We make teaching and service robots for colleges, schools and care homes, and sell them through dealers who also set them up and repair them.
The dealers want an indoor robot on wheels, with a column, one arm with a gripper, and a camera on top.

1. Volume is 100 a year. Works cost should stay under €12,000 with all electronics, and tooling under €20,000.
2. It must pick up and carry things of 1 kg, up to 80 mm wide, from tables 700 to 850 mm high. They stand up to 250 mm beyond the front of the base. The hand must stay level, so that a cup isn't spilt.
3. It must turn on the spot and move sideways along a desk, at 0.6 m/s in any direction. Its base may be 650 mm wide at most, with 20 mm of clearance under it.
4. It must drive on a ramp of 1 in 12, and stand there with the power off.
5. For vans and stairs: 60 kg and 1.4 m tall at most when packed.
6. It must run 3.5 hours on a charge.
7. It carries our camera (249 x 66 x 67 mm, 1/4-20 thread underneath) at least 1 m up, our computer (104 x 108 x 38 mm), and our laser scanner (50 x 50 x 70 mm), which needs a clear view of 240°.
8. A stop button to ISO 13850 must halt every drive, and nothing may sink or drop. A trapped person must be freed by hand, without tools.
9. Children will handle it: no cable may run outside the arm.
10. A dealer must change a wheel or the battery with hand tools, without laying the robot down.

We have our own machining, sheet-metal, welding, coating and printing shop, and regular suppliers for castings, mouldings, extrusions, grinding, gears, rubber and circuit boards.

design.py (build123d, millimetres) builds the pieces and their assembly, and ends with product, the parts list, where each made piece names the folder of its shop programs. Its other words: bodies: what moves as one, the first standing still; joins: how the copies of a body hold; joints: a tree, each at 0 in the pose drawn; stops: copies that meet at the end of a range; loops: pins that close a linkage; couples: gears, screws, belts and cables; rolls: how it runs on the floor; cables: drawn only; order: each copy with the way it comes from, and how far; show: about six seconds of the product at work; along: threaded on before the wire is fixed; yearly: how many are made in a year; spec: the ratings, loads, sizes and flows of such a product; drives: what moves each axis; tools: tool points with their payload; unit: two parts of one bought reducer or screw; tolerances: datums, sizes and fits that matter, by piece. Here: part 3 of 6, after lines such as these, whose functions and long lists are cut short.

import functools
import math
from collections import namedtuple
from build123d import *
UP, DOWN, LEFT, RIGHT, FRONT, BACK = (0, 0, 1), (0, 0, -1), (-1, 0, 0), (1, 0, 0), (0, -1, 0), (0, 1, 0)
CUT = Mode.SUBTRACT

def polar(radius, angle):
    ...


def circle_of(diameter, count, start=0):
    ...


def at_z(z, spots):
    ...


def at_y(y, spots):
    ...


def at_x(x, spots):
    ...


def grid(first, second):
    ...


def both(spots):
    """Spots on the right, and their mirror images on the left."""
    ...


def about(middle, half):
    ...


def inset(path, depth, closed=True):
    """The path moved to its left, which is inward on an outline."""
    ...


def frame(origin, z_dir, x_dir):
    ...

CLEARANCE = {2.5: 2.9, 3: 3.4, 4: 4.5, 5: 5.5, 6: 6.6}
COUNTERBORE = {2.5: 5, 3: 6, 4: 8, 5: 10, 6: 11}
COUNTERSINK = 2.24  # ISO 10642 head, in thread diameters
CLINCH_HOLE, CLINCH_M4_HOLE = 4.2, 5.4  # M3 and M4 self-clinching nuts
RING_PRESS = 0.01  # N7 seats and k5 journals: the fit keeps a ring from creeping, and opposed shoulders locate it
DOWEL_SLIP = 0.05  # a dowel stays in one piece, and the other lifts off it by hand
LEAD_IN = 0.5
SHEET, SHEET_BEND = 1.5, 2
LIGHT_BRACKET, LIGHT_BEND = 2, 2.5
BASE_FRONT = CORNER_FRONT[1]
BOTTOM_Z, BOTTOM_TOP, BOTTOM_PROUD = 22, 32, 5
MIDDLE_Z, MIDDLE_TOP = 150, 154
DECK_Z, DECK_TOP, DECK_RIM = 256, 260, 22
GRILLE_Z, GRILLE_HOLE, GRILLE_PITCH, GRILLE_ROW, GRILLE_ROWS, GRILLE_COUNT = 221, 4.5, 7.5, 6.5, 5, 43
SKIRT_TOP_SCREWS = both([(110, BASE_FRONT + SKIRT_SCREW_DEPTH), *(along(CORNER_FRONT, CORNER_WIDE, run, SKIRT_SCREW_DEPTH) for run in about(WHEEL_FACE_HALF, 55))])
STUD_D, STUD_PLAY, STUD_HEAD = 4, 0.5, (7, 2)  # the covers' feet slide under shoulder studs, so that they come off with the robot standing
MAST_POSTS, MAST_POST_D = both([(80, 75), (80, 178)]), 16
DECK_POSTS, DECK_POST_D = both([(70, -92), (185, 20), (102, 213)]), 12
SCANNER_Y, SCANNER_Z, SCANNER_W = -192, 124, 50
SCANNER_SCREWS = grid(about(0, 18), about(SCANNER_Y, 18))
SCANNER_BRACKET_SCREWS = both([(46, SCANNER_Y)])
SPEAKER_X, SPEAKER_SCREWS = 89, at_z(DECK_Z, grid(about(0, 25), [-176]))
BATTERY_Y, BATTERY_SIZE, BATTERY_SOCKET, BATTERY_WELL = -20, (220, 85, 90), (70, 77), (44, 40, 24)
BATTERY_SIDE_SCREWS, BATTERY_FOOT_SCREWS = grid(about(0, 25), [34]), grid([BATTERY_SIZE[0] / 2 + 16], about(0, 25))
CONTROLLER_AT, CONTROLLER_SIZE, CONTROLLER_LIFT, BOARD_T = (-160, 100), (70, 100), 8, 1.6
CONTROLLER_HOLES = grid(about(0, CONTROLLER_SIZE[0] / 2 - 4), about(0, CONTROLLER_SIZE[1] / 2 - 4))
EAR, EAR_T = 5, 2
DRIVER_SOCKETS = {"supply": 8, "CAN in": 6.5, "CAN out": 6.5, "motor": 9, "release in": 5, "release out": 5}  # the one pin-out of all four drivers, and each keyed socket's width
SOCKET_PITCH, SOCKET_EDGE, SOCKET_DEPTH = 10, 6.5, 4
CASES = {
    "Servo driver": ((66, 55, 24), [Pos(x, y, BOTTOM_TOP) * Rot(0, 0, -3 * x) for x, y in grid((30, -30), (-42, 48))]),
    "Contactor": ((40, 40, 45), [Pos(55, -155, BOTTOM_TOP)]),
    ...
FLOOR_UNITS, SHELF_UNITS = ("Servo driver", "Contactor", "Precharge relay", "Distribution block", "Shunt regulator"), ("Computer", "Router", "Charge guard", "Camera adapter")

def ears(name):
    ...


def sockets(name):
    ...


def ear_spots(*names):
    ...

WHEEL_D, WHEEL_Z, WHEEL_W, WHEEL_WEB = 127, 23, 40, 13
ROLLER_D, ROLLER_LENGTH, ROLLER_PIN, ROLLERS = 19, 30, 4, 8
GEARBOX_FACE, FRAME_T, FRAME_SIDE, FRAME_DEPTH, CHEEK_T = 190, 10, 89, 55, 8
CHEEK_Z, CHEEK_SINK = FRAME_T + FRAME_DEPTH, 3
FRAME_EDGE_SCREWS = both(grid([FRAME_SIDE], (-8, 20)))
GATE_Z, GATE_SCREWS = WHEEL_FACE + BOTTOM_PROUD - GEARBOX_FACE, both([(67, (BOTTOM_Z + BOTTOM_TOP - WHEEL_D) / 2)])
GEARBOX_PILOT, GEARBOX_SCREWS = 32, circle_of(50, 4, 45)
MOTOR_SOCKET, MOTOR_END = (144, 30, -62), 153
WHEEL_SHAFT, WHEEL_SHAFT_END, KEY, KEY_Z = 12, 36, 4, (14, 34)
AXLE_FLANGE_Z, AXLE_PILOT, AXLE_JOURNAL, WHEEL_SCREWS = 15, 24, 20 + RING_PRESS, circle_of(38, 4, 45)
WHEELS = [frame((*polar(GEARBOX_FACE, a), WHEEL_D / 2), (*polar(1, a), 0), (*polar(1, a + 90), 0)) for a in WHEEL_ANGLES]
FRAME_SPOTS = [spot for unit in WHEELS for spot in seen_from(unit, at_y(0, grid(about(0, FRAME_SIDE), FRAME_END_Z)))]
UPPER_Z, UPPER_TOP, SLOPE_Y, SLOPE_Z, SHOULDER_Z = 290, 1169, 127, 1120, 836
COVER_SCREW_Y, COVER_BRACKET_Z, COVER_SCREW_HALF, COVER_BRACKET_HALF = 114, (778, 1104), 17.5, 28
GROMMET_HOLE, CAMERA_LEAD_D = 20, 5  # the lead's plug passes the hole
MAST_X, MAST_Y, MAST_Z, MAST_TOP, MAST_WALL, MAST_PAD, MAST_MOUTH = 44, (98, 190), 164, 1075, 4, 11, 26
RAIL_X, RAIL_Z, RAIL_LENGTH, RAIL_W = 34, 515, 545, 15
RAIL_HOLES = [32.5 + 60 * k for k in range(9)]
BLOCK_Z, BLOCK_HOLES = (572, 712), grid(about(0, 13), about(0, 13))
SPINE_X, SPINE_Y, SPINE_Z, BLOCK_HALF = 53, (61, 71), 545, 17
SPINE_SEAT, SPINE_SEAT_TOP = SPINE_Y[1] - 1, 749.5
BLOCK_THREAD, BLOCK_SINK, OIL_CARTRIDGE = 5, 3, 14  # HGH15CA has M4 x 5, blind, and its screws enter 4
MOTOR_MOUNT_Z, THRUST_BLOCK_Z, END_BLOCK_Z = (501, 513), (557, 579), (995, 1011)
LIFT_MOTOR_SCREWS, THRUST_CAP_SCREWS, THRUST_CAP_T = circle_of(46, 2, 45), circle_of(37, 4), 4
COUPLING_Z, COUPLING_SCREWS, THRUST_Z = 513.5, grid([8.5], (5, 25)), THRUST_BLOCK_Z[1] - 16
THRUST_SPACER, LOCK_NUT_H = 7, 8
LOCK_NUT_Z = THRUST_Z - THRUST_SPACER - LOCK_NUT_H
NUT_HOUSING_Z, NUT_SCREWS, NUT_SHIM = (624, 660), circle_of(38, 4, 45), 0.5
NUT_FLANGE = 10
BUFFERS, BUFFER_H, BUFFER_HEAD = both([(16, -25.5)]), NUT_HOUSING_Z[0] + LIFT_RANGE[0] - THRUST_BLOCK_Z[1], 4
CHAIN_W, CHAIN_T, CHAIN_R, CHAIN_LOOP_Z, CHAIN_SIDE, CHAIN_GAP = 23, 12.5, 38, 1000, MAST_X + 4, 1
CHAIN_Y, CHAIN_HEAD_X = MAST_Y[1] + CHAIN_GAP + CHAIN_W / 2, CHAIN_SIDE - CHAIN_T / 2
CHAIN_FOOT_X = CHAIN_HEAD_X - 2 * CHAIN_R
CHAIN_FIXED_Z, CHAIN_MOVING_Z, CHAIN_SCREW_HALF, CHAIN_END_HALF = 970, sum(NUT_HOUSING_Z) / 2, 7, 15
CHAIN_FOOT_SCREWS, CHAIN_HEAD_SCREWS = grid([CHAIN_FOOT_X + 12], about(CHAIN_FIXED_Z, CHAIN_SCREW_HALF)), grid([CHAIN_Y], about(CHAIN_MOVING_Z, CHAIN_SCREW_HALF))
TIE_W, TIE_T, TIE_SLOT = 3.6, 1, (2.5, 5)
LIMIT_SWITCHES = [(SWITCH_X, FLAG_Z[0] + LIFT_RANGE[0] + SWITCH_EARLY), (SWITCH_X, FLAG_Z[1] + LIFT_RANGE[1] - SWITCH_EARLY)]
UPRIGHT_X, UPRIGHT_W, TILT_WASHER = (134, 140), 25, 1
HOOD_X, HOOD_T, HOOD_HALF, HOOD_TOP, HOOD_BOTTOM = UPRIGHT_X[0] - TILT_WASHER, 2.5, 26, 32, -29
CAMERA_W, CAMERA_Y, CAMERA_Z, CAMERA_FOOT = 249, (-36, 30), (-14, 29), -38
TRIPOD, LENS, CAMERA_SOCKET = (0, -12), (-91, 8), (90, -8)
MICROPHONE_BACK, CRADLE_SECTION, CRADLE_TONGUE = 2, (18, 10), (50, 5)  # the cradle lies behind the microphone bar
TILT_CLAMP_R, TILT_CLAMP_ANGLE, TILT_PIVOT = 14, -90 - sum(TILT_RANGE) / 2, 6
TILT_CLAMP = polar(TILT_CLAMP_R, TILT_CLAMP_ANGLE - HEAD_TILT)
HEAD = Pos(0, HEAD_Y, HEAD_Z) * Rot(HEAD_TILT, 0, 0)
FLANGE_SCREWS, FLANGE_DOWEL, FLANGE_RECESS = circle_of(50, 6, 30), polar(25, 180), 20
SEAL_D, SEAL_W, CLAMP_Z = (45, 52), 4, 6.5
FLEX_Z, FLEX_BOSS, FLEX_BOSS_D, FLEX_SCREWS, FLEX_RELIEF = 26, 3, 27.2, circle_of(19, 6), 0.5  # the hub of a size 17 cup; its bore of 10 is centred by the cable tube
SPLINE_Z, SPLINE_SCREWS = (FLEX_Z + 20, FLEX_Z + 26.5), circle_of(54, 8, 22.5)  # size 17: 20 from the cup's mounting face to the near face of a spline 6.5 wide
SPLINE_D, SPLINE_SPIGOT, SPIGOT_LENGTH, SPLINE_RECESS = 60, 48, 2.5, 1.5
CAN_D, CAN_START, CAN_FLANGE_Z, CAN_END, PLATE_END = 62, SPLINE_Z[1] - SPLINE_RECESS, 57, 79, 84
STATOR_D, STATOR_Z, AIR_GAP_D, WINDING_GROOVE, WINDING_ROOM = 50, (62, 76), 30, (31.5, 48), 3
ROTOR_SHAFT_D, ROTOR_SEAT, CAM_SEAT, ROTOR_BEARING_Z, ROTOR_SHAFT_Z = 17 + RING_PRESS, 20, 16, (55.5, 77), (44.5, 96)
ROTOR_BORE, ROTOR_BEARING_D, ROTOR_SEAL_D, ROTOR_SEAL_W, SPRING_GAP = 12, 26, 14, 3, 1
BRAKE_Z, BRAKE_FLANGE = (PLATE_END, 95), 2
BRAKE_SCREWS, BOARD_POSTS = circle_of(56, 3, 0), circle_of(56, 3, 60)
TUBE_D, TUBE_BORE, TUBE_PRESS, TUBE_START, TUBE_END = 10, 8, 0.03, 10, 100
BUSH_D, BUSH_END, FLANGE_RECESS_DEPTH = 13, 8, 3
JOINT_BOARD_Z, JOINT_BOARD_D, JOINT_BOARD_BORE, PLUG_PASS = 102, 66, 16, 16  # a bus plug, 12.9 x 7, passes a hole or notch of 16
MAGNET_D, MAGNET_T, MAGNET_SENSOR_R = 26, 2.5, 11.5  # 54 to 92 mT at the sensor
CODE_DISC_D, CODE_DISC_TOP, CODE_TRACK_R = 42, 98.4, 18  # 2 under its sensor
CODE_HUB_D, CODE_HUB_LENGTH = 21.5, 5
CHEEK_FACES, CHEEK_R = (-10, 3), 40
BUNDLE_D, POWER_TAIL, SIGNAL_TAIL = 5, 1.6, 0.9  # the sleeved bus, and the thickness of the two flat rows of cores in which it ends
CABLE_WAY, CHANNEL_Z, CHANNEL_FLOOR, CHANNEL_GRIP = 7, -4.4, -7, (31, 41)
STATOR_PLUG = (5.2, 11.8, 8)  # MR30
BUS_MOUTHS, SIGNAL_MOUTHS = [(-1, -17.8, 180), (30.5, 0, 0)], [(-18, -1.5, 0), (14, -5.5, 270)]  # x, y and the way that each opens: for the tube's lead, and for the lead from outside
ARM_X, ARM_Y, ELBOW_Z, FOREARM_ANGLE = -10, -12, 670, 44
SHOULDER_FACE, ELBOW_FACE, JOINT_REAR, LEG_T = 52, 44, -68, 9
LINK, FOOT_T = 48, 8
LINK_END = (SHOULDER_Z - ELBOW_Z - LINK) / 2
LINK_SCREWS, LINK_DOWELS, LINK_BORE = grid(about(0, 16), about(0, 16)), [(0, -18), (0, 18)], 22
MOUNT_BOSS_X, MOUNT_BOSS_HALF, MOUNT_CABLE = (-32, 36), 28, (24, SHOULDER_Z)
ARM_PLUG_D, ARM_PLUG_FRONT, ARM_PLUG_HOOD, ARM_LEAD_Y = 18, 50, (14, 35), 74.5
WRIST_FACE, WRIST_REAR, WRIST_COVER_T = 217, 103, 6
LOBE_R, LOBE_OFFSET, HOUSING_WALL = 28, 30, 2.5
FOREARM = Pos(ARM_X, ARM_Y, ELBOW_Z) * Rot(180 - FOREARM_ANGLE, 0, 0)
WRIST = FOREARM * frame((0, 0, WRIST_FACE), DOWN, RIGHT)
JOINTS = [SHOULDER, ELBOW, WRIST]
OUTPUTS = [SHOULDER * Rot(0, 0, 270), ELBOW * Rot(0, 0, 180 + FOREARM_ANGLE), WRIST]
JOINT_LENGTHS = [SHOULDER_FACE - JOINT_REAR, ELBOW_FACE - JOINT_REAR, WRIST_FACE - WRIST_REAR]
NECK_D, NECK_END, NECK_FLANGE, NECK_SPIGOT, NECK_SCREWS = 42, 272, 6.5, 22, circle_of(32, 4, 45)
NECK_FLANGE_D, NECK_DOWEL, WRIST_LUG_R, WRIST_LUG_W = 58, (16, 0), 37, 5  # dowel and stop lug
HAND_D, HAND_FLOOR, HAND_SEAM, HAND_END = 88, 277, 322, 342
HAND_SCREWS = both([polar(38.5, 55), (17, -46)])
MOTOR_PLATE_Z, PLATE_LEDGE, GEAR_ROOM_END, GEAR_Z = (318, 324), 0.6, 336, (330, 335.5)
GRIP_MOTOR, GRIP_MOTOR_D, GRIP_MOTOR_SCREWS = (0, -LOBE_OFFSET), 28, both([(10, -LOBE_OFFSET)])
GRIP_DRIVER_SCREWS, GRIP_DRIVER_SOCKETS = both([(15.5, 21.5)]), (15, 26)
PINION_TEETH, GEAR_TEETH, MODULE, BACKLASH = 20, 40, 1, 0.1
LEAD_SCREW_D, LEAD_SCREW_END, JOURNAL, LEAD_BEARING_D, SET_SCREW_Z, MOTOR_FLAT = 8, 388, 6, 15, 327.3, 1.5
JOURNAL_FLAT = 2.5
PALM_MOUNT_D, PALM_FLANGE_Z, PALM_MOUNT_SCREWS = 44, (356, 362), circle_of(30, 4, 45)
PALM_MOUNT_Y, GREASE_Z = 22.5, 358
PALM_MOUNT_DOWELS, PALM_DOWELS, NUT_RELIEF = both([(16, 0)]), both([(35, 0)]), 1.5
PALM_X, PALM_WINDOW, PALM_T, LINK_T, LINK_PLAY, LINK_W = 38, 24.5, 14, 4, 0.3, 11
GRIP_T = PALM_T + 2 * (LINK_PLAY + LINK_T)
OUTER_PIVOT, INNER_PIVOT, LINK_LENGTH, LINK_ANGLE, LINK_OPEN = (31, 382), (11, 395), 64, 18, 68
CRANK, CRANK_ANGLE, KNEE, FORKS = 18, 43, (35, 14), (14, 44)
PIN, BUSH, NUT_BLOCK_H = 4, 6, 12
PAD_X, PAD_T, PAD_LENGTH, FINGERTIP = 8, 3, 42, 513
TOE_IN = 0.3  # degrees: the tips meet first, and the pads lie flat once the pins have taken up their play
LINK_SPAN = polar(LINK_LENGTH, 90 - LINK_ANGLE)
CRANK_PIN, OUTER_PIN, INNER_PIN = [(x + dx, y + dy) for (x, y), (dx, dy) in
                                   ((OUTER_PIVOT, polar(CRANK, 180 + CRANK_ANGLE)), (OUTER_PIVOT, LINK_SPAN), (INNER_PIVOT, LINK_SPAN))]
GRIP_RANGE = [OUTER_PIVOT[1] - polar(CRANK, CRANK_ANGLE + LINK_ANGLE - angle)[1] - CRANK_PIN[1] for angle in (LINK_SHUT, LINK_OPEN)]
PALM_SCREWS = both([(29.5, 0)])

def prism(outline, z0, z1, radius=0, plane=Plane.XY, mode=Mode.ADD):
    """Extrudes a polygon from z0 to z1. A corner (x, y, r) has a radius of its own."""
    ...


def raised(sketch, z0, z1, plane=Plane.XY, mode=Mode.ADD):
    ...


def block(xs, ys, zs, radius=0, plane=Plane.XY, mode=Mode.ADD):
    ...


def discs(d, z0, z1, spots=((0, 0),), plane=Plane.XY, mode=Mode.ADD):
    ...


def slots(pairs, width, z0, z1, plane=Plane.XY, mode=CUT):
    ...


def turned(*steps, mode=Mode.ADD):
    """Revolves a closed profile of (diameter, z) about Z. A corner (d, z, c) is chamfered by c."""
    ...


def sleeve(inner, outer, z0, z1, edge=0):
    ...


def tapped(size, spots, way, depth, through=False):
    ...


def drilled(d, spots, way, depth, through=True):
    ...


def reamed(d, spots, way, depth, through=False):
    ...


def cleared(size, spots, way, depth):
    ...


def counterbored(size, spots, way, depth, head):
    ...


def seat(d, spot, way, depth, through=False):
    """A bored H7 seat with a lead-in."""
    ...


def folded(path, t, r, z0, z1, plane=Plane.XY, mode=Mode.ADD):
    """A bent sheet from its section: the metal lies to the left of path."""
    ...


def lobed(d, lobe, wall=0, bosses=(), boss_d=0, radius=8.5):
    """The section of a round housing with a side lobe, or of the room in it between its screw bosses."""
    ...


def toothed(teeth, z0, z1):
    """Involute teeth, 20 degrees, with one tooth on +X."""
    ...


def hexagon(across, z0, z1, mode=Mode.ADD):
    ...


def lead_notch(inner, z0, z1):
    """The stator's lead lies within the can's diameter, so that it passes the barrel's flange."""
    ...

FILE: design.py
# ================================================================ hand

def make_neck():
    """A lug on its flange meets the wrist's stop pin at 172 degrees either way."""
    face, top = WRIST_FACE, WRIST_FACE + NECK_FLANGE
    with BuildSketch() as flange_outline:
        Circle(NECK_FLANGE_D / 2)
        Rectangle(2 * WRIST_LUG_R, WRIST_LUG_W, align=(Align.MAX, Align.CENTER))
        fillet([v for v in flange_outline.vertices() if abs(v.Y) > 1 and v.X > -WRIST_LUG_R], 3.1)
    with BuildPart() as neck:
        turned((PLUG_PASS, face - 2), (FLANGE_RECESS - 0.03, face - 2, LEAD_IN), (FLANGE_RECESS - 0.03, face), (2 * WRIST_LUG_R, face), (2 * WRIST_LUG_R, top), (NECK_D, top),
               (NECK_D, NECK_END, 0.3), (NECK_SPIGOT - 0.03, NECK_END), (NECK_SPIGOT - 0.03, NECK_END + 3, LEAD_IN), (PLUG_PASS, NECK_END + 3, LEAD_IN))
        raised(flange_outline.sketch, face - 2, NECK_END + 3, mode=Mode.INTERSECT)
        cleared(4, at_z(face, FLANGE_SCREWS), DOWN, NECK_FLANGE)
        reamed(3 + DOWEL_SLIP, at_z(face, [FLANGE_DOWEL]), DOWN, NECK_FLANGE, True)
        tapped(4, at_z(NECK_END, NECK_SCREWS), UP, 8.5)
        reamed(3, at_z(NECK_END, [NECK_DOWEL]), UP, 4)
    return neck.part


def hand_room(play=0, bosses=HAND_SCREWS):
    return lobed(HAND_D, GRIP_MOTOR, HOUSING_WALL + play, bosses, 9, 5.5)


def make_gripper_housing():
    with BuildPart() as housing:
        raised(lobed(HAND_D, GRIP_MOTOR), NECK_END, HAND_SEAM)
        chamfer(housing.edges().group_by(Axis.Z)[0], 1.5)
        raised(hand_room(), HAND_FLOOR, HAND_SEAM, mode=CUT)
        raised(hand_room(-PLATE_LEDGE, ()), MOTOR_PLATE_Z[0], HAND_SEAM, mode=CUT)
        seat(NECK_SPIGOT, (0, 0, NECK_END), DOWN, HAND_FLOOR - NECK_END, True)
        cleared(4, at_z(NECK_END, NECK_SCREWS), DOWN, HAND_FLOOR - NECK_END)
        reamed(3 + DOWEL_SLIP, at_z(NECK_END, [NECK_DOWEL]), DOWN, HAND_FLOOR - NECK_END, True)
        tapped(3, at_z(NECK_END, GRIP_DRIVER_SCREWS), DOWN, HAND_FLOOR - NECK_END, True)
        tapped(3, at_z(MOTOR_PLATE_Z[0], HAND_SCREWS), UP, 8)
    return housing.part


def make_gripper_motor_plate():
    back, front = MOTOR_PLATE_Z
    with BuildPart() as plate:
        raised(hand_room(0.06 - PLATE_LEDGE, ()), back, front)
        drilled(LEAD_BEARING_D - 2, [(0, 0, front)], UP, front - back)
        seat(LEAD_BEARING_D - RING_PRESS, (0, 0, front), UP, 5)
        seat(12, (*GRIP_MOTOR, front), UP, front - back, True)
        counterbored(2.5, at_z(front, GRIP_MOTOR_SCREWS), UP, front - back, 2.7)
        cleared(3, at_z(front, HAND_SCREWS), UP, front - back)
    return plate.part


def make_gear_cover():
    with BuildPart() as cover:
        raised(lobed(HAND_D, GRIP_MOTOR), HAND_SEAM + 0.3, HAND_END)
        chamfer(cover.edges().group_by(Axis.Z)[-1], 1)
        raised(hand_room(), HAND_SEAM, GEAR_ROOM_END, mode=CUT)
        raised(hand_room(-PLATE_LEDGE, ()), HAND_SEAM, MOTOR_PLATE_Z[1], mode=CUT)
        drilled(LEAD_BEARING_D - 2, [(0, 0, GEAR_ROOM_END)], DOWN, HAND_END - GEAR_ROOM_END)
        seat(LEAD_BEARING_D - RING_PRESS, (0, 0, GEAR_ROOM_END), DOWN, 5.1)
        counterbored(3, at_z(GEAR_ROOM_END, PALM_MOUNT_SCREWS), DOWN, HAND_END - GEAR_ROOM_END, 3.2)
        counterbored(3, at_z(HAND_END, HAND_SCREWS), UP, HAND_END - MOTOR_PLATE_Z[1], 5)
        reamed(3 + DOWEL_SLIP, at_z(HAND_END, PALM_MOUNT_DOWELS), UP, HAND_END - GEAR_ROOM_END, True)
        drilled(3.5, [(-HAND_D / 2, 0, SET_SCREW_Z)], LEFT, HOUSING_WALL + 0.5)  # the key reaches the gear's set screw through here
    return cover.part


def make_palm_mount():
    back, front = PALM_FLANGE_Z
    with BuildPart() as mount:
        discs(PALM_MOUNT_D, HAND_END, back)
        prism(both([(14, -PALM_MOUNT_Y), (PALM_X, -9), (PALM_X, 9), (14, PALM_MOUNT_Y)]), back, front, 4)
        block(about(0, PALM_WINDOW), about(0, PALM_T / 2 + 2), (front - NUT_RELIEF, front), 3.1, mode=CUT)  # the pads always meet before the nut block lands
        drilled(12, [(0, 0, HAND_END)], DOWN, front - HAND_END)
        tapped(3, at_z(HAND_END, PALM_MOUNT_SCREWS), DOWN, 8.5)
        reamed(3, at_z(HAND_END, PALM_MOUNT_DOWELS), DOWN, 4)
        cleared(4, at_z(back, PALM_SCREWS), DOWN, front - back)
        reamed(3 + DOWEL_SLIP, at_z(back, PALM_DOWELS), DOWN, front - back, True)
        drilled(2.5, [(0, PALM_MOUNT_Y, GREASE_Z)], BACK, PALM_MOUNT_Y - 5)  # the bore round the lead screw is filled with grease through here
        tapped(3, [(0, PALM_MOUNT_Y, GREASE_Z)], BACK, 7)
    return mount.part


def make_palm():
    back, stop = PALM_FLANGE_Z[1], CRANK_PIN[1] + GRIP_RANGE[1] + NUT_BLOCK_H / 2
    outline = both([(PALM_WINDOW, stop, 2.5), (PALM_WINDOW, back, 0), (PALM_X, back, 0), (PALM_X, OUTER_PIVOT[1] + 4, 6), (INNER_PIVOT[0] + 6, INNER_PIVOT[1] + 7, 6)])
    with BuildPart() as palm:
        prism(outline, *about(0, PALM_T / 2))
        reamed(BUSH, at_z(PALM_T / 2, both([OUTER_PIVOT, INNER_PIVOT])), UP, PALM_T, True)
        tapped(4, at_y(back, PALM_SCREWS), FRONT, 9.5)
        reamed(3, at_y(back, PALM_DOWELS), FRONT, 4)
    return palm.part


def make_lead_screw():
    """Runs in PTFE grease, friction 0.15 or less: 0.3 N m gives 340 N."""
    journal, shoulder = MOTOR_PLATE_Z[0] + 1, GEAR_ROOM_END + 5
    with BuildPart() as screw:
        turned((0, journal - 8), (5, journal - 8, LEAD_IN), (5, journal - 0.8), (3.8, journal - 0.8), (3.8, journal + 0.8), (JOURNAL, journal + 0.8, 0.3), (JOURNAL, shoulder), (LEAD_SCREW_D, shoulder),
               (LEAD_SCREW_D, LEAD_SCREW_END, 0.8), (0, LEAD_SCREW_END))
        block((-JOURNAL, -JOURNAL_FLAT), about(0, JOURNAL), about(SET_SCREW_Z, 2.5), mode=CUT)
    return screw.part


def make_nut_block():
    half = PALM_WINDOW - 1
    with BuildPart() as nut:
        block(about(0, half), about(0, NUT_BLOCK_H / 2), about(0, PALM_T / 2), 2)
        slots([((side * 12.5, 0), (side * 30, 0)) for side in (1, -1)], PIN + 0.06, *about(0, PALM_T / 2))
        tapped(LEAD_SCREW_D, [(0, NUT_BLOCK_H / 2, 0)], BACK, NUT_BLOCK_H, True)
    return nut.part


def spur_gear(teeth, bore, hub, land):
    """A gear in front of its hub. land: the diameter of the bosses that bear on the bearings' inner rings."""
    back, tip = MOTOR_PLATE_Z[1] + 0.5, MODULE * (teeth + 2)
    with BuildPart() as gear:
        rear = [(bore, back - 0.5), (land, back - 0.5), (land, back)] if land else [(bore, back)]
        front = [(land, GEAR_Z[1]), (land, GEAR_ROOM_END), (bore, GEAR_ROOM_END)] if land else [(bore, GEAR_Z[1])]
        turned(*rear, (hub, back, 0.3), (hub, GEAR_Z[0]), (tip, GEAR_Z[0]), (tip, GEAR_Z[1]), *front)
        turned((hub + 0.1, GEAR_Z[0]), (tip + 1, GEAR_Z[0]), (tip + 1, GEAR_Z[1]), (hub + 0.1, GEAR_Z[1]), mode=CUT)
        toothed(teeth, *GEAR_Z)
        discs(bore, back, GEAR_ROOM_END, mode=CUT)
        tapped(3, [(hub / 2, 0, SET_SCREW_Z)], RIGHT, hub / 2 - 0.5, True)
    return gear.part


def make_pinion():
    return spur_gear(PINION_TEETH, 4, 12, 0)


def make_screw_gear():
    return spur_gear(GEAR_TEETH, JOURNAL + 0.02, 16, 8.2)


def make_outer_link():
    crank, half = polar(CRANK, 180 + CRANK_ANGLE), GRIP_T / 2
    fork = about(0, PALM_T / 2 + LINK_PLAY)
    with BuildPart() as link:
        folded(inset([crank, (0, 0), KNEE, LINK_SPAN], -LINK_W / 2, False), LINK_W, 4.5, -half, half)
        discs(LINK_W, -half, half, [crank, LINK_SPAN])
        block((-30, FORKS[0]), (-30, 30), fork, mode=CUT)
        block((0, 50), (FORKS[1], 80), fork, mode=CUT)
        reamed(PIN, at_z(half, [crank, (0, 0), LINK_SPAN]), UP, GRIP_T, True)
    return link.part


def make_inner_link():
    with BuildPart() as link:
        slots([((0, 0), LINK_SPAN)], LINK_W - 1, 0, LINK_T, mode=Mode.ADD)
        reamed(PIN, at_z(LINK_T, [(0, 0), LINK_SPAN]), UP, LINK_T, True)
    return link.part


def make_finger():
    face, (ox, oy), (ix, iy) = PAD_X + PAD_T, OUTER_PIN, INNER_PIN
    heel = face + (FINGERTIP - iy - 6) * math.tan(math.radians(TOE_IN))
    outline = [(ox + 2, oy - 10, 6), (ox + 9, oy + 3, 6), (ox - 7, iy + 15, 6), (face + 11, iy + 23, 6), (face + 6, FINGERTIP, 3), (face, FINGERTIP, 0.5), (heel, iy + 6, 4)]
    with BuildPart() as finger:
        prism(outline, *about(0, PALM_T / 2))
        reamed(BUSH, at_z(PALM_T / 2, [OUTER_PIN, INNER_PIN]), UP, PALM_T, True)
    return finger.part


def make_finger_pad():
    with BuildPart() as pad:
        block(about(0, PALM_T / 2), about(0, PAD_LENGTH / 2), (0, PAD_T), 1)
    return pad.part


def make_link_pin():
    d, groove = PIN - 0.04, -GRIP_T - 0.1
    with BuildPart() as pin:
        turned((0, 1.5), (7, 1.5, 0.4), (7, 0), (d, 0), (d, groove), (3.2, groove), (3.2, groove - 0.65), (d, groove - 0.65), (d, groove - 2, 0.3), (0, groove - 2))
    return pin.part


# ================================================================ standard parts

CAP_HEAD = {2.5: 4.5, 3: 5.5, 4: 7, 5: 8.5, 6: 10}
HEX_KEY = {2.5: 2, 3: 2.5, 4: 3, 5: 4, 6: 5}


@functools.cache
def standard_screw(name):
    kind, size = name.split()
    d, length = map(float, size[1:].split("x"))
    tip = [(0, -length), (d, -length, 0.12 * d)]
    head, top, key, depth = {
        "ISO4762": ([(d, 0), (CAP_HEAD[d], 0), (CAP_HEAD[d], d, 0.09 * d)], d, HEX_KEY[d], 0.55 * d),
        "ISO7380": ([(d, 0), (1.9 * d, 0), (1.9 * d, 0.08 * d), (1.73 * d, 0.22 * d), (1.35 * d, 0.43 * d), (0.85 * d, 0.55 * d)], 0.55 * d, 0.65 * d, 0.35 * d),
        "ISO10642": ([(d, -0.62 * d), (COUNTERSINK * d, 0)], 0, 0.65 * d, 0.44 * d),
        "ISO4026": ([(d, 0)], 0, d / 2, 0.5 * d),
    }[kind]
    with BuildPart() as screw:
        turned(*tip, *head, (0, top))
        hexagon(key, top - depth, top, CUT)
    return screw.part


@functools.cache
def ring_of(inner, outer, z0, z1, edge=0):
    with BuildPart() as ring:
        sleeve(inner, outer, z0, z1, edge)
    return ring.part


@functools.cache
def nut_of(d, across, height):
    with BuildPart() as nut:
        hexagon(across, 0, height)
        turned((d, 0), (across * 1.16, 0, 0.08 * across), (across * 1.16, height, 0.08 * across), (d, height), mode=Mode.INTERSECT)
    return nut.part


def bearing_rings(bore, outside, width):
    """The inner and the outer ring of a ball bearing."""
    middle = bore + 0.32 * (outside - bore)
    return ring_of(bore, middle, 0, width), ring_of(middle + 0.1, outside, 0, width, 0.3)


def make_clinch_nut(d=3, shank=CLINCH_HOLE, body=6.3):
    with BuildPart() as nut:
        turned((d, -0.9), (shank, -0.9), (shank, 0), (body, 0), (body, d / 2), (d, d / 2))
    return nut.part


def standoff(length):
    with BuildPart() as part:
        hexagon(5, 0, length)
        discs(3, -6, 0)
        discs(3, length - 6.5, length, mode=CUT)
    return part.part


def make_cover_stud():
    (head, height), shoulder = STUD_HEAD, SHEET + STUD_PLAY
    with BuildPart() as stud:
        turned((0, -6), (3, -6, 0.4), (3, 0), (STUD_D, 0), (STUD_D, shoulder), (head, shoulder, 0.3), (head, shoulder + height, 0.3), (0, shoulder + height))
        hexagon(2, shoulder, shoulder + height, CUT)
    return stud.part


def make_pin_clip():
    with BuildPart() as clip:
        sleeve(3.2, 7, 0, 0.6)
        prism([(1, -1.2), (4, -2.2), (4, 2.2), (1, 1.2)], 0, 0.6, mode=CUT)
    return clip.part

# ================================================================ bought units of the base

def cased(name):
    (length, width, height), _ = CASES[name]
    with BuildPart() as case:
        block(about(0, length / 2), about(0, width / 2), (0, height), 3)
        block(about(0, length / 2 + 2 * EAR), about(0, min(width / 2, 10)), (0, EAR_T), 2)
        discs(CLEARANCE[3], 0, EAR_T, ears(name), mode=CUT)
        if name in ("Servo driver", "Shunt regulator", "Converter", "Computer"):  # cooling ribs
            slots([((8 - length / 2, y), (length / 2 - 8, y)) for y in range(-18, 13, 6)], 3, height - 3, height)
        if name == "Contactor":  # studs of the main contact
            discs(12, height, height + 8, both([(10, 0)]))
        for k, (x, y, floor) in enumerate(sockets(name)):
            half = [*DRIVER_SOCKETS.values()][k] / 2 if name == "Servo driver" else 4
            prism([(x - half, y - half), (x + half, y - half), (x + half, y + half / 2), (x + half / 2, y + half), (x - half, y + half)], floor, height, mode=CUT)
    return case.part


def make_battery():
    length, width, height = BATTERY_SIZE
    wall = width / 2 - BATTERY_WELL[1]
    with BuildPart() as pack:
        block(about(0, length / 2), about(0, width / 2), (0, height), 6)
        fillet(pack.edges().group_by(Axis.Z)[-1], 3)
        for side in (1, -1):
            block(about(side * BATTERY_SOCKET[0], BATTERY_WELL[0] / 2), (wall, width / 2), (height - BATTERY_WELL[2], height), mode=CUT)  # each plug lies in a well, under the hatch
            block(about(side * BATTERY_SOCKET[0], 8), (wall - SOCKET_DEPTH, wall), about(BATTERY_SOCKET[1], 4), mode=CUT)  # XT60 sockets, load and charge
            discs(4, *sorted((side * length / 2, side * (length / 2 - 9))), BATTERY_SIDE_SCREWS, Plane.YZ, CUT)
    return pack.part


def make_laser_scanner():
    with BuildPart() as scanner:
        block(about(0, SCANNER_W / 2), about(0, SCANNER_W / 2), (0, 34), 4)
        turned((0, 34), (46, 34), (46, 38), (43, 38), (40, 62), (42, 62), (42, 70, 1.5), (0, 70))
        discs(3, 0, 6, [(x, y - SCANNER_Y) for x, y in SCANNER_SCREWS], mode=CUT)
    return scanner.part


def make_speaker():
    face = BASE_FRONT + 4
    with BuildPart() as speaker:
        block(about(0, 42), about(GRILLE_Z, 20), (171, -face), 5, Plane.XZ)
        block(about(0, 31), about(SPEAKER_SCREWS[0][1], 5), (GRILLE_Z, DECK_Z), 2)
        discs(32, -face - 3, -face, both([(20, GRILLE_Z)]), Plane.XZ, CUT)
        discs(14, -face - 3, -face - 1, both([(20, GRILLE_Z)]), Plane.XZ)
        discs(3, DECK_Z - 8, DECK_Z, SPEAKER_SCREWS, mode=CUT)
    return speaker.part


def make_stop_switch():
    with BuildPart() as switch:
        turned((0, -40), (20, -40), (20, -16), (22, -16), (22, 0), (29, 0), (29, 7, 1), (18, 7), (18, 10), (0, 10))
    return switch.part


def make_stop_button():
    with BuildPart() as button:
        turned((0, 10), (18.2, 10), (18.2, 8), (27, 8), (27, 16), (30, 18), (30, 30, 2), (18, 32), (0, 32.5))
    return button.part


def make_antenna():
    with BuildPart() as antenna:
        turned((0, -12), (6, -12), (6, 0), (10, 0), (10, 20), (9, 22), (8.5, 94, 1.5), (0, 94))
    return antenna.part


def make_main_switch():
    with BuildPart() as switch:
        turned((0, -30), (14, -30), (14, -10), (16, -10), (16, 0), (20, 0), (20, 2, 0.8), (13, 2), (13, 4, 0.5), (0, 4))
    return switch.part


def make_start_button():
    with BuildPart() as button:
        turned((0, -20), (13, -20), (13, -10), (16, -10), (16, 0), (18, 0), (18, 1.5, 0.8), (12.4, 1.5), (12.4, 0.5), (12, 0.5), (12, 1.5), (0, 1.5))
    return button.part


def make_charging_socket():
    with BuildPart() as socket:
        turned((0, -16), (13, -16), (13, -10), (16, -10), (16, 0), (19, 0), (19, 2), (16, 2), (16, 6), (13, 6), (13, -4), (0, -4))
    return socket.part


def make_fuse_holder():
    with BuildPart() as holder:
        turned((0, -40), (14, -40), (14, -10), (16, -10), (16, 0), (19, 0), (19, 2), (14, 2), (14, 4, 0.5), (0, 4))
        block(about(0, 7), about(0, 0.6), (2.5, 4), mode=CUT)  # the cap's slot
    return holder.part


def make_wheel_gearmotor():
    """A servo motor with brake and encoder on a right-angle planetary gearbox."""
    elbow = MOTOR_SOCKET[2]
    with BuildPart() as drive:
        turned((0, elbow - 24), (50, elbow - 24, 8), (50, -36, 1), (44, -36), (44, -7), (60, -7, 1), (60, 0), (GEARBOX_PILOT - 0.03, 0), (GEARBOX_PILOT - 0.03, 4, LEAD_IN), (15.2, 4), (15.2, -12), (0, -12))
        discs(44, 0, 34, [(0, elbow)], Plane.YZ)
        block(about(0, 28.5), about(elbow, 28.5), (34, 46), 4, Plane.YZ)
        block(about(0, 28), about(elbow, 28), (46, 110), 10, Plane.YZ)
        discs(50, 110, MOTOR_END, [(0, elbow)], Plane.YZ)
        discs(12, -MOTOR_SOCKET[1], -20, [MOTOR_SOCKET[::2]], Plane.XZ)
        discs(4, -7, 0, GEARBOX_SCREWS, mode=CUT)
    return drive.part


def make_gearmotor_shaft():
    with BuildPart() as shaft:
        turned((0, -11.9), (15, -11.9), (15, FRAME_T + 1), (WHEEL_SHAFT - 0.02, FRAME_T + 1), (WHEEL_SHAFT - 0.02, WHEEL_SHAFT_END, LEAD_IN), (5, WHEEL_SHAFT_END), (5, WHEEL_SHAFT_END - 11), (0, WHEEL_SHAFT_END - 11))
        block((WHEEL_SHAFT / 2 - 2.5, WHEEL_SHAFT), about(0, KEY / 2), KEY_Z, mode=CUT)
    return shaft.part


def make_wheel_key():
    with BuildPart() as key:
        block((WHEEL_SHAFT / 2 - 2.5, WHEEL_SHAFT / 2 + 1.5), about(0, KEY / 2 - 0.01), KEY_Z)
    return key.part


ROLLER_PLACES = [Rot(0, 0, 360 * (k + row / 2) / ROLLERS - 90) * Pos((WHEEL_D - ROLLER_D) / 2, 0, WHEEL_Z + WHEEL_W * (1 + 2 * row) / 4) * Rot(90, 0, 0) for row in (0, 1) for k in range(ROLLERS)]


def make_omni_wheel():
    rows = [WHEEL_Z + WHEEL_W * (1 + 2 * row) / 4 for row in (0, 1)]
    with BuildPart() as wheel:
        discs(66, WHEEL_Z, WHEEL_Z + WHEEL_W)
        for z in rows:
            discs(WHEEL_D - 6, z - 5, z + 5)
        for place in ROLLER_PLACES:
            block((-ROLLER_D / 2 - 0.5, ROLLER_D), about(0, 6), about(0, ROLLER_LENGTH / 2 + LEAD_IN), 0, Plane(place), CUT)
            discs(ROLLER_PIN, *about(0, ROLLER_LENGTH / 2 + 2), plane=Plane(place))
        discs(52, WHEEL_Z + WHEEL_WEB, WHEEL_Z + WHEEL_W, mode=CUT)
        discs(AXLE_PILOT, WHEEL_Z, WHEEL_Z + WHEEL_WEB, mode=CUT)
        discs(CLEARANCE[4], WHEEL_Z, WHEEL_Z + WHEEL_WEB, WHEEL_SCREWS, mode=CUT)
    return wheel.part


def make_omni_roller():
    half = ROLLER_LENGTH / 2
    end = math.sqrt((WHEEL_D / 2) ** 2 - half ** 2) - (WHEEL_D - ROLLER_D) / 2
    with BuildPart() as roller:
        with BuildSketch(Plane.XZ):
            with BuildLine():
                Polyline((end, half), (0, half), (0, -half), (end, -half))
                ThreePointArc((end, -half), (ROLLER_D / 2, 0), (end, half))
            make_face()
        revolve(axis=Axis.Z)
        discs(7, *about(0, half + LEAD_IN - 0.1))
        discs(ROLLER_PIN + 0.1, *about(0, half + LEAD_IN), mode=CUT)
    return roller.part


# ================================================================ bought units of the lift and head

def rail_section(play):
    """HGR15: 15 wide and 15 high, with a waist that the blocks grip. The rail's base lies on y = 0."""
    half = RAIL_W / 2 + play
    return both([(half, -RAIL_W - play), (half, -10 + play), (half - 1.5, -8.5 + play), (half - 1.5, -5), (half, -3.5), (half, 0)])


def make_lift_rail():
    with BuildPart() as rail:
        prism(rail_section(0), 0, RAIL_LENGTH)
        discs(CLEARANCE[4], 0, RAIL_W, grid([0], RAIL_HOLES), Plane.XZ, CUT)
        discs(7.5, RAIL_W - 5.3, RAIL_W, grid([0], RAIL_HOLES), Plane.XZ, CUT)
    return rail.part


def make_rail_block():
    """Its oil cartridge, good for 10,000 km, outlasts the robot: a hundred strokes a day are 240 km in ten years."""
    top = SPINE_SEAT - MAST_Y[0]
    with BuildPart() as carriage:
        block(about(0, BLOCK_HALF), (top, -4.3), about(0, 19.7))
        block(about(0, 16.5), (top + 0.5, -4.3), (-30.7, 30.7 + OIL_CARTRIDGE), 1.5)
        prism(rail_section(0.03), *about(0, 31 + OIL_CARTRIDGE), mode=CUT)
        discs(4, -top - BLOCK_THREAD, -top, BLOCK_HOLES, Plane.XZ, CUT)
    return carriage.part


def make_lift_motor():
    with BuildPart() as motor:
        block(about(0, 20), about(0, 20), (-6, 0), 2)
        prism([corner for k in range(4) for corner in (polar(22, 90 * k - 24.6), polar(22, 90 * k + 24.6))], -125, -6)
        turned((8.2, -8), (29.97, -8), (29.97, 2.5, 0.3), (8.2, 2.5))
        discs(8.2, -20, 0, mode=CUT)
        discs(CLEARANCE[4], -6, 0, LIFT_MOTOR_SCREWS, mode=CUT)
        discs(8, -125, -6, LIFT_MOTOR_SCREWS, mode=CUT)
        block(about(0, 8), (-27, -20), (-120, -100), 1)  # keyed socket
    return motor.part


def make_coupling():
    with BuildPart() as coupling:
        turned((8, 0), (25, 0, LEAD_IN), (25, 10), (23, 10), (23, 20), (25, 20), (25, 30, LEAD_IN), (10, 30), (10, 15), (8, 15))
        block((0, 13), about(0, 0.5), (0, 30), mode=CUT)
        discs(3, 0, 13, COUPLING_SCREWS, Plane.XZ, CUT)
        discs(CLEARANCE[3], -3, 0, COUPLING_SCREWS, Plane.XZ, CUT)
        discs(COUNTERBORE[3], -13, -3, COUPLING_SCREWS, Plane.XZ, CUT)
    return coupling.part


def make_ball_screw():
    """SFU1605 with the usual machined ends."""
    shoulder, top = THRUST_BLOCK_Z[1], END_BLOCK_Z[0]
    with BuildPart() as screw:
        turned((0, COUPLING_Z + 16.5), (10, COUPLING_Z + 16.5, LEAD_IN), (10, LOCK_NUT_Z - 1), (12, LOCK_NUT_Z - 1), (12, shoulder), (16, shoulder, LEAD_IN), (16, top + 1, 1), (10 + RING_PRESS, top + 1), (10 + RING_PRESS, top + 11, LEAD_IN), (0, top + 11))
    return screw.part


def make_ball_screw_lock_nut():
    with BuildPart() as nut:
        sleeve(12, 22, 0, LOCK_NUT_H, LEAD_IN)
        block(about(0, 9.5), about(0, 11), (0, LOCK_NUT_H), mode=Mode.INTERSECT)
        discs(3, -11, 0, [(0, LOCK_NUT_H / 2)], Plane.XZ, CUT)
    return nut.part


def make_ball_nut():
    with BuildPart() as nut:
        turned((16.1, -NUT_FLANGE), (48, -NUT_FLANGE), (48, 0), (27.97, 0), (27.97, 32, LEAD_IN), (16.1, 32))
        block(about(0, 25), about(0, 20), (-NUT_FLANGE, 32), mode=Mode.INTERSECT)
        discs(CLEARANCE[5], -NUT_FLANGE, 0, NUT_SCREWS, mode=CUT)
        discs(6, -20, -13, [(0, -NUT_FLANGE / 2)], Plane.XZ, CUT)
        discs(2, -13, 0, [(0, -NUT_FLANGE / 2)], Plane.XZ, CUT)
    return nut.part


def make_grease_nipple():
    with BuildPart() as nipple:
        hexagon(7, 0, 3)
        discs(6, -6, 0)
        turned((0, -6), (2, -6), (2, 1), (5, 3), (0, 3), mode=CUT)
    return nipple.part


def make_buffer_post():
    top = BUFFER_H - BUFFER_HEAD
    with BuildPart() as bolt:
        turned((0, -8), (4, -8, 0.4), (4, 0), (9, 0), (9, top - 6), (10, top - 6), (10, top), (0, top))
        hexagon(9, top - 14, top - 6)
    return bolt.part


def make_lift_buffer():
    with BuildPart() as buffer:
        turned((0, BUFFER_H - BUFFER_HEAD), (10, BUFFER_H - BUFFER_HEAD), (10, BUFFER_H, LEAD_IN), (0, BUFFER_H))
    return buffer.part


def make_limit_switch():
    with BuildPart() as switch:
        block((-11, 17), about(0, 5), (0, 7), 1)
        discs(CLEARANCE[3], 0, 7, [(0, 0), (12, 0)], mode=CUT)
        discs(COUNTERBORE[3], 3.8, 7, [(0, 0), (12, 0)], mode=CUT)
    return switch.part


def cable_clip(width, height):
    with BuildPart() as clip:
        block(about(0, width / 2), (0, height), about(0, 7), 1.5, Plane.XZ)
        block(about(0, width / 2 - 1.5), (1.5, height - 1.5), about(0, 7), 1, Plane.XZ, CUT)
    return clip.part


def cable_tie(span):
    with BuildPart() as tie:
        block(about(0, span / 2 + TIE_T), (-LIGHT_BRACKET - TIE_T, CAMERA_LEAD_D + TIE_T), about(0, TIE_W / 2), TIE_T, Plane.XZ)
        block(about(0, span / 2), (-LIGHT_BRACKET, CAMERA_LEAD_D), about(0, TIE_W / 2), 0, Plane.XZ, CUT)
        block((span / 2, span / 2 + 5), (1.5, CAMERA_LEAD_D + TIE_T), about(0, TIE_W / 2 + 0.7), 0.5, Plane.XZ)  # head
    return tie.part


def chain_end(x, z, floor):
    """An end link, open at both ends; its floor lies toward +x."""
    block(about(x, CHAIN_T / 2), about(CHAIN_Y, CHAIN_W / 2), about(z, CHAIN_END_HALF))
    block((x - CHAIN_T / 2 + 1.5, x + CHAIN_T / 2 - floor), about(CHAIN_Y, CHAIN_W / 2 - 3), about(z, CHAIN_END_HALF), mode=CUT)


def make_chain_foot_link():
    with BuildPart() as link:
        chain_end(CHAIN_FOOT_X, CHAIN_FIXED_Z, 1.5)
        block((CHAIN_FOOT_X - CHAIN_T / 2, CHAIN_FOOT_SCREWS[0][0] + 5), (MAST_Y[1], MAST_Y[1] + 3), about(CHAIN_FIXED_Z, CHAIN_END_HALF))
        discs(CLEARANCE[3], -MAST_Y[1] - 3, -MAST_Y[1], CHAIN_FOOT_SCREWS, Plane.XZ, CUT)
    return link.part


def make_chain_head_link():
    with BuildPart() as link:
        chain_end(CHAIN_HEAD_X, CHAIN_MOVING_Z, 3)
        discs(3, CHAIN_SIDE - 3, CHAIN_SIDE, CHAIN_HEAD_SCREWS, Plane.YZ, CUT)
    return link.part


def grommet(hole, wall, bore):
    rim = hole + 2.5
    with BuildPart() as part:
        turned((bore, -wall - 1.5), (rim, -wall - 1.5, 1), (rim, -wall), (hole, -wall), (hole, 0), (rim, 0), (rim, 1.5, LEAD_IN), (bore, 1.5))
    return part.part


def make_camera():
    (front, rear), (low, high), half = CAMERA_Y, CAMERA_Z, CAMERA_W / 2
    with BuildPart() as camera:
        block(CAMERA_Y, CAMERA_Z, about(0, half), 2, Plane.YZ)
        block((-half + 4, half - 10), (low + 3, high - 4), (-front - 1.5, -front), 2, Plane.XZ, CUT)  # window
        block((front + 7, MICROPHONE_BACK), (CAMERA_FOOT, low - 9), about(0, half), 3, Plane.YZ)  # microphone bar
        block(about(0, 70), (front + 16, 0), (low - 10, low), 4)
        for x in range(-100, 101, 20):  # vents
            block(about(x, 6), (rear - 1, rear), (low + 8, high - 8), mode=CUT)
        discs(6.35, CAMERA_FOOT, CAMERA_FOOT + 9, [TRIPOD], mode=CUT)  # 1/4-20
        discs(13, -front - 1.5, -front - 1, [(106, 9)], Plane.XZ)
    return camera.part


def make_camera_lens():
    with BuildPart() as lens:
        turned((0, 0), (27, 0), (27, 1.2), (22, 1.2), (20, 0.5), (10, 0.5), (0, 1))
    return lens.part


def make_tripod_screw():
    with BuildPart() as screw:
        turned((0, -12.7), (6.35, -12.7, 0.6), (6.35, (6.35 - 6 * COUNTERSINK) / 2), (12.6, (12.6 - 6 * COUNTERSINK) / 2), (12.6, 0), (0, 0))
        hexagon(4, -2.8, 0, CUT)
    return screw.part


def make_tilt_pivot():
    grip = UPRIGHT_X[1] - HOOD_X + 1
    with BuildPart() as screw:
        turned((0, -grip - 6), (5, -grip - 6, LEAD_IN), (5, -grip), (TILT_PIVOT - 0.04, -grip), (TILT_PIVOT - 0.04, 0), (10, 0), (10, 3, LEAD_IN), (0, 3))
        hexagon(3, 1, 3, CUT)
    return screw.part


# ================================================================ bought units of the joints and hand

def make_lip_seal():
    (shaft, bore), front, back = SEAL_D, CLAMP_Z, CLAMP_Z + SEAL_W
    with BuildPart() as seal:
        turned((shaft + 1, front), (bore + 0.1, front), (bore + 0.1, back), (bore - 2, back), (bore - 2, front + 1.5), (shaft + 2.5, front + 1.5), (shaft + 1.5, back - 0.3), (shaft - 0.5, back - 0.8))
    return seal.part


def make_rotor_seal():
    back = ROTOR_SHAFT_Z[1]
    front = back - ROTOR_SEAL_W
    with BuildPart() as seal:
        turned((TUBE_D + 0.8, back), (ROTOR_SEAL_D + 0.1, back), (ROTOR_SEAL_D + 0.1, front), (ROTOR_SEAL_D - 1.2, front), (ROTOR_SEAL_D - 1.2, back - 1), (TUBE_D + 1.8, back - 1), (TUBE_D + 1, front + 0.3), (TUBE_D - 0.4, front + 0.7))
    return seal.part


def make_wave_spring():
    """Four waves, 0.35 thick. It is 1.55 high when free, and presses with 80 N at 1."""
    waves, t, rise = 4, 0.35, 0.55
    crests = [(*spot, rise * (-1) ** k) for k, spot in enumerate(circle_of(ROTOR_BEARING_D + 8, 2 * waves))]
    with BuildPart() as spring:
        for a, b in zip(crests, crests[1:] + crests[:1]):
            extrude(Pos(0, 0, (SPRING_GAP - t) / 2) * Face(Wire.make_polygon([(0, 0, 0), a, b])), t, dir=UP)
        turned((22, -1), (ROTOR_BEARING_D - 0.4, -1), (ROTOR_BEARING_D - 0.4, 2), (22, 2), mode=Mode.INTERSECT)
    return spring.part


def make_cable_bush():
    floor = FLANGE_RECESS_DEPTH
    with BuildPart() as bush:
        turned((10.6, floor), (BUSH_D + 0.04, floor), (BUSH_D + 0.04, BUSH_END, 0.3), (CABLE_WAY, BUSH_END), (CABLE_WAY, BUSH_END - 1), (8.4, floor + 1.8))
    return bush.part


def make_channel_grip():
    with BuildPart() as grip:
        block(about(0, CABLE_WAY / 2 + 0.1), (CHANNEL_FLOOR, CHEEK_FACES[1] - 0.5), CHANNEL_GRIP, 0, Plane.YZ)
        slots([((0, CHANNEL_FLOOR), (0, CHANNEL_Z))], BUNDLE_D, *CHANNEL_GRIP, Plane.YZ)
    return grip.part


def make_arm_plug():
    with BuildPart() as plug:
        discs(ARM_PLUG_D + 0.2, -SPINE_Y[1], -ARM_PLUG_FRONT, [MOUNT_CABLE], Plane.XZ)
        block(ARM_PLUG_HOOD, about(SHOULDER_Z, ARM_PLUG_D / 2 + 1), (SPINE_Y[1] - 2 * ARM_LEAD_Y - 0.5, -SPINE_Y[1]), 4, Plane.XZ)
    return plug.part


def board_socket(depth, width, height, *_):
    """A right-angle socket that opens toward +x, with a ramp for its plug's latch."""
    with BuildPart() as socket:
        block((-depth, 0), about(0, width / 2), (0, height))
        block((-0.7 * depth, 0), about(0, 0.38 * width), (0.6, height - 0.6), mode=CUT)
        prism([(-0.5 * depth, height), (-0.15 * depth, height), (-0.5 * depth, height + 0.6)], *about(0, 0.8), 0, Plane.XZ)
    return socket.part


def board_plug(depth, width, height, out, latch):
    """A crimp housing, as it sits in its socket. The contacts click into it from behind."""
    nose, arm = -0.7 * depth + 0.1, height + 0.7
    with BuildPart() as plug:
        block((0, out), about(0, 0.41 * width), (0.2, height - 0.2))
        block((nose, 0), about(0, 0.38 * width - 0.1), (0.7, height - 0.7))
        prism([(out / 2, height - 0.2), (out / 2 + latch, height - 0.2), (out / 2 + latch, arm), (out, arm), (out, arm + latch), (nose, arm + latch), (nose, arm),
               (-0.5 * depth - 0.4, height + 0.1), (-0.5 * depth - 0.05, height + 0.1), (-0.5 * depth - 0.05, arm), (out / 2, arm)], *about(0, 1.5), 0, Plane.XZ)
    return plug.part


def make_stator_plug():
    depth, width, height = STATOR_PLUG
    with BuildPart() as plug:
        block(about(0, depth / 2), about(0, width / 2), (0, height), 1.5)
        discs(2, height - 5, height, grid([0], (-3.5, 0, 3.5)), mode=CUT)
    return plug.part


def make_flexspline():
    with BuildPart() as cup:
        turned((TUBE_D + 0.01, FLEX_Z), (FLEX_BOSS_D, FLEX_Z), (FLEX_BOSS_D, FLEX_Z + 0.1), (43.4, FLEX_Z + 0.1), (43.4, SPLINE_Z[1]), (42.4, SPLINE_Z[1]), (42.4, FLEX_Z + 0.6), (FLEX_BOSS_D, FLEX_Z + 0.6),
               (FLEX_BOSS_D, FLEX_Z + FLEX_BOSS), (TUBE_D + 0.01, FLEX_Z + FLEX_BOSS))
        discs(CLEARANCE[5], FLEX_Z, FLEX_Z + FLEX_BOSS, FLEX_SCREWS, mode=CUT)
    return cup.part


def make_circular_spline():
    front, back = SPLINE_Z
    with BuildPart() as ring:
        turned((43.6, front - SPIGOT_LENGTH), (SPLINE_SPIGOT, front - SPIGOT_LENGTH, 0.3), (SPLINE_SPIGOT, front), (SPLINE_D, front, 0.3), (SPLINE_D, back, 0.3), (43.6, back))
        discs(CLEARANCE[3], front, back, SPLINE_SCREWS, mode=CUT)
    return ring.part


def make_wave_generator():
    start, end = ROTOR_SHAFT_Z[0], SPLINE_Z[1]
    with BuildPart() as cam:
        turned((CAM_SEAT - 0.03, start), (30, start), (30, start + 1.5), (42.2, start + 1.5, 0.3), (42.2, end), (CAM_SEAT - 0.03, end))
    return cam.part


def make_stator():
    front, back = STATOR_Z
    with BuildPart() as stator:
        turned((AIR_GAP_D + 0.6, front), (33, front), (33, front - 2.5), (47, front - 2.5, 1), (47, front), (STATOR_D - 0.05, front), (STATOR_D - 0.05, back), (47, back), (47, back + 2.5, 1), (33, back + 2.5),
               (33, back), (AIR_GAP_D + 0.6, back))
    return stator.part


def make_brake():
    front, back = BRAKE_Z
    with BuildPart() as brake:
        turned((23, front), (CAN_D, front), (CAN_D, front + BRAKE_FLANGE), (46, front + BRAKE_FLANGE), (46, back, LEAD_IN), (23, back), (23, front + 4.1), (38.5, front + 4.1), (38.5, front + 1.9), (23, front + 1.9))
        discs(CLEARANCE[3], front, front + BRAKE_FLANGE, BRAKE_SCREWS + BOARD_POSTS, mode=CUT)
        lead_notch(STATOR_D / 2 + 0.5, front, front + BRAKE_FLANGE)
    return brake.part


def make_brake_disc():
    front = BRAKE_Z[0]
    with BuildPart() as disc:
        turned((ROTOR_SHAFT_D - 0.03, front + 1), (22, front + 1), (22, front + 2), (38, front + 2), (38, front + 4), (22, front + 4), (22, front + 6.5), (ROTOR_SHAFT_D - 0.03, front + 6.5))
    return disc.part


def make_motor_encoder_ring():
    """Its hub runs inside the brake, and its lip lies on the shaft's end face, which sets the disc square and 1 clear of the brake."""
    end, bore = ROTOR_SHAFT_Z[1], ROTOR_SHAFT_D + 0.02
    with BuildPart() as ring:
        turned((bore, end - CODE_HUB_LENGTH, 0.3), (CODE_HUB_D, end - CODE_HUB_LENGTH), (CODE_HUB_D, end), (CODE_DISC_D, end), (CODE_DISC_D, CODE_DISC_TOP), (MAGNET_D + 2, CODE_DISC_TOP), (MAGNET_D + 2, end + 1),
               (ROTOR_SEAL_D + 0.3, end + 1), (ROTOR_SEAL_D + 0.3, end), (bore, end))
    return ring.part


def make_gripper_motor():
    face = MOTOR_PLATE_Z[0]
    with BuildPart() as motor:
        turned((0, face - 39), (GRIP_MOTOR_D - 2, face - 39), (GRIP_MOTOR_D - 2, face - 17), (GRIP_MOTOR_D, face - 17), (GRIP_MOTOR_D, face, LEAD_IN), (11.97, face), (11.97, face + 2), (4.1, face + 2),
               (4.1, face - 6), (0, face - 6))
        discs(2.5, face - 6, face, [(x, 0) for x, _ in GRIP_MOTOR_SCREWS], mode=CUT)
    return motor.part


def make_gripper_motor_shaft():
    with BuildPart() as shaft:
        sleeve(0, 3.98, MOTOR_PLATE_Z[0] - 5.9, GEAR_Z[1] - 1, 0.3)
        block((MOTOR_FLAT, 3), about(0, 3), (MOTOR_PLATE_Z[1], GEAR_Z[1]), mode=CUT)
    return shaft.part


def make_gripper_driver():
    with BuildPart() as driver:
        block(about(0, 19), (18, 25), (0, 2), 2)
        block(about(0, 12), (18, 32), (0, 32), 2)
        discs(CLEARANCE[3], 0, 2, GRIP_DRIVER_SCREWS, mode=CUT)
        for z, half in zip(GRIP_DRIVER_SOCKETS, (7.5, 5)):  # sockets for the bus and for the motor
            block(about(0, half), (18, 22), about(z, 3), mode=CUT)
    return driver.part


# ================================================================ where the small parts sit

HOME = Pos(0, 0, 0)


def placed(spots, way, frames=(HOME,)):
    """Places with their z along way, at each spot in each frame."""
    return [unit * Plane(spot, z_dir=way).location for unit in frames for spot in spots]


def on_sides(x, spots):
    return placed(at_x(x, spots), RIGHT) + placed(at_x(-x, spots), LEFT)


def on_ears(*names):
    return [place for name in names for place in placed(ears(name), UP, CASES[name][1])]


BATTERY = Pos(0, BATTERY_Y, MIDDLE_TOP)
BATTERY_ENDS = [BATTERY, BATTERY * Rot(0, 0, 180)]
SPEAKERS = [Pos(x, 0, 0) for x in about(0, SPEAKER_X)]
CONTROLLER = Pos(*CONTROLLER_AT, MIDDLE_TOP + CONTROLLER_LIFT)
RAILS = [Pos(x, MAST_Y[0], 0) for x in about(0, RAIL_X)]
SWITCHES = [frame((x, MAST_Y[1], z), BACK, LEFT) for x, z in LIMIT_SWITCHES]
COVER_BRACKETS = [Pos(0, 0, z) * Rot(0, angle, 0) for z in COVER_BRACKET_Z for angle in (0, 180)]
ARM_BRACKETS = [joint * Pos(0, 0, length) for joint, length in zip(JOINTS[:2], JOINT_LENGTHS)]
WRIST_COVER = WRIST * Pos(0, 0, JOINT_LENGTHS[2])
HUB_CAP = OUTPUTS[0] * Pos(0, 0, CHEEK_FACES[0]) * Rot(180, 0, 0)
ELBOW_CAP = ARM_BRACKETS[1] * Pos(0, 0, LEG_T)
GEAR_AXES = [FOREARM * Pos(*GRIP_MOTOR) * Rot(0, 0, 90 + 180 / PINION_TEETH), FOREARM * Rot(0, 0, 180)]
LINK_FOOT = [(LINK_END - FOOT_T, y, JOINT_REAR - ARM_X + z) for z, y in LINK_SCREWS]
BOARD_TOP = JOINT_BOARD_Z + BOARD_T
BUS_PLACES, SIGNAL_PLACES = ([joint * Pos(x, y, BOARD_TOP) * Rot(0, 0, angle) for joint in JOINTS for x, y, angle in mouths] for mouths in (BUS_MOUTHS, SIGNAL_MOUTHS))
HEAD_SIDES = [HEAD * frame((side * HOOD_X, 0, 0), (side, 0, 0), BACK) for side in (1, -1)]
CLAMP_SIDES = [HEAD * frame((side * HOOD_X, *TILT_CLAMP), (side, 0, 0), BACK) for side in (1, -1)]
UPRIGHT_OUT = UPRIGHT_X[1] - HOOD_X

SCREWS = {  # those in metal on wheels, lift and arm go in with medium thread lock; the cap screws are 12.9
    "Frame plate screw": ("ISO4762 M5x20", placed(at_z(0, FRAME_EDGE_SCREWS), DOWN, WHEELS)),
    "Cheek screw": ("ISO7380 M5x16", placed(at_z(CHEEK_Z + CHEEK_T - CHEEK_SINK, FRAME_EDGE_SCREWS), UP, WHEELS)),
    "Gearbox screw": ("ISO4762 M4x12", placed(at_z(FRAME_T - 4.5, GEARBOX_SCREWS), UP, WHEELS)),
    "Axle screw": ("ISO4762 M5x12", placed([(0, 0, WHEEL_SHAFT_END + 3)], UP, WHEELS)),
    "Wheel screw": ("ISO4762 M4x20", placed(at_z(WHEEL_Z + WHEEL_WEB, WHEEL_SCREWS), UP, WHEELS)),
    "Frame foot screw": ("ISO10642 M5x20", placed(at_z(BOTTOM_Z, FRAME_SPOTS), DOWN)),
    "Frame top screw": ("ISO4762 M5x12", placed(at_z(MIDDLE_TOP, FRAME_SPOTS), UP)),
    "Post foot screw": ("ISO10642 M6x20", placed(at_z(BOTTOM_Z, MAST_POSTS), DOWN)),
    "Driver screw": ("ISO4762 M3x10", on_ears(*FLOOR_UNITS)),
    "Light screw": ("ISO7380 M3x10", placed(at_z(BOTTOM_TOP + EAR_T, ear_spots("Light bar")), UP)),
    "Converter screw": ("ISO4762 M3x6", on_ears("Converter")),
    "Computer screw": ("ISO4762 M3x6", on_ears(*SHELF_UNITS)),
    "Controller screw": ("ISO4762 M3x6", placed(at_z(BOARD_T, CONTROLLER_HOLES), UP, [CONTROLLER])),
    "Scanner screw": ("ISO4762 M3x6", placed(at_z(SCANNER_Z - LIGHT_BRACKET, SCANNER_SCREWS), DOWN)),
    "Scanner bracket screw": ("ISO4762 M3x6", placed(at_z(MIDDLE_Z - LIGHT_BRACKET, SCANNER_BRACKET_SCREWS), DOWN)),
    "Deck post screw": ("ISO4762 M4x12", placed(at_z(MIDDLE_Z, DECK_POSTS), DOWN)),
    "Skirt top screw": ("ISO7380 M3x8", placed(at_z(MIDDLE_TOP, SKIRT_TOP_SCREWS), UP)),
    "Wheel gate screw": ("ISO10642 M3x12", placed(at_z(GATE_Z, GATE_SCREWS), UP, WHEELS)),
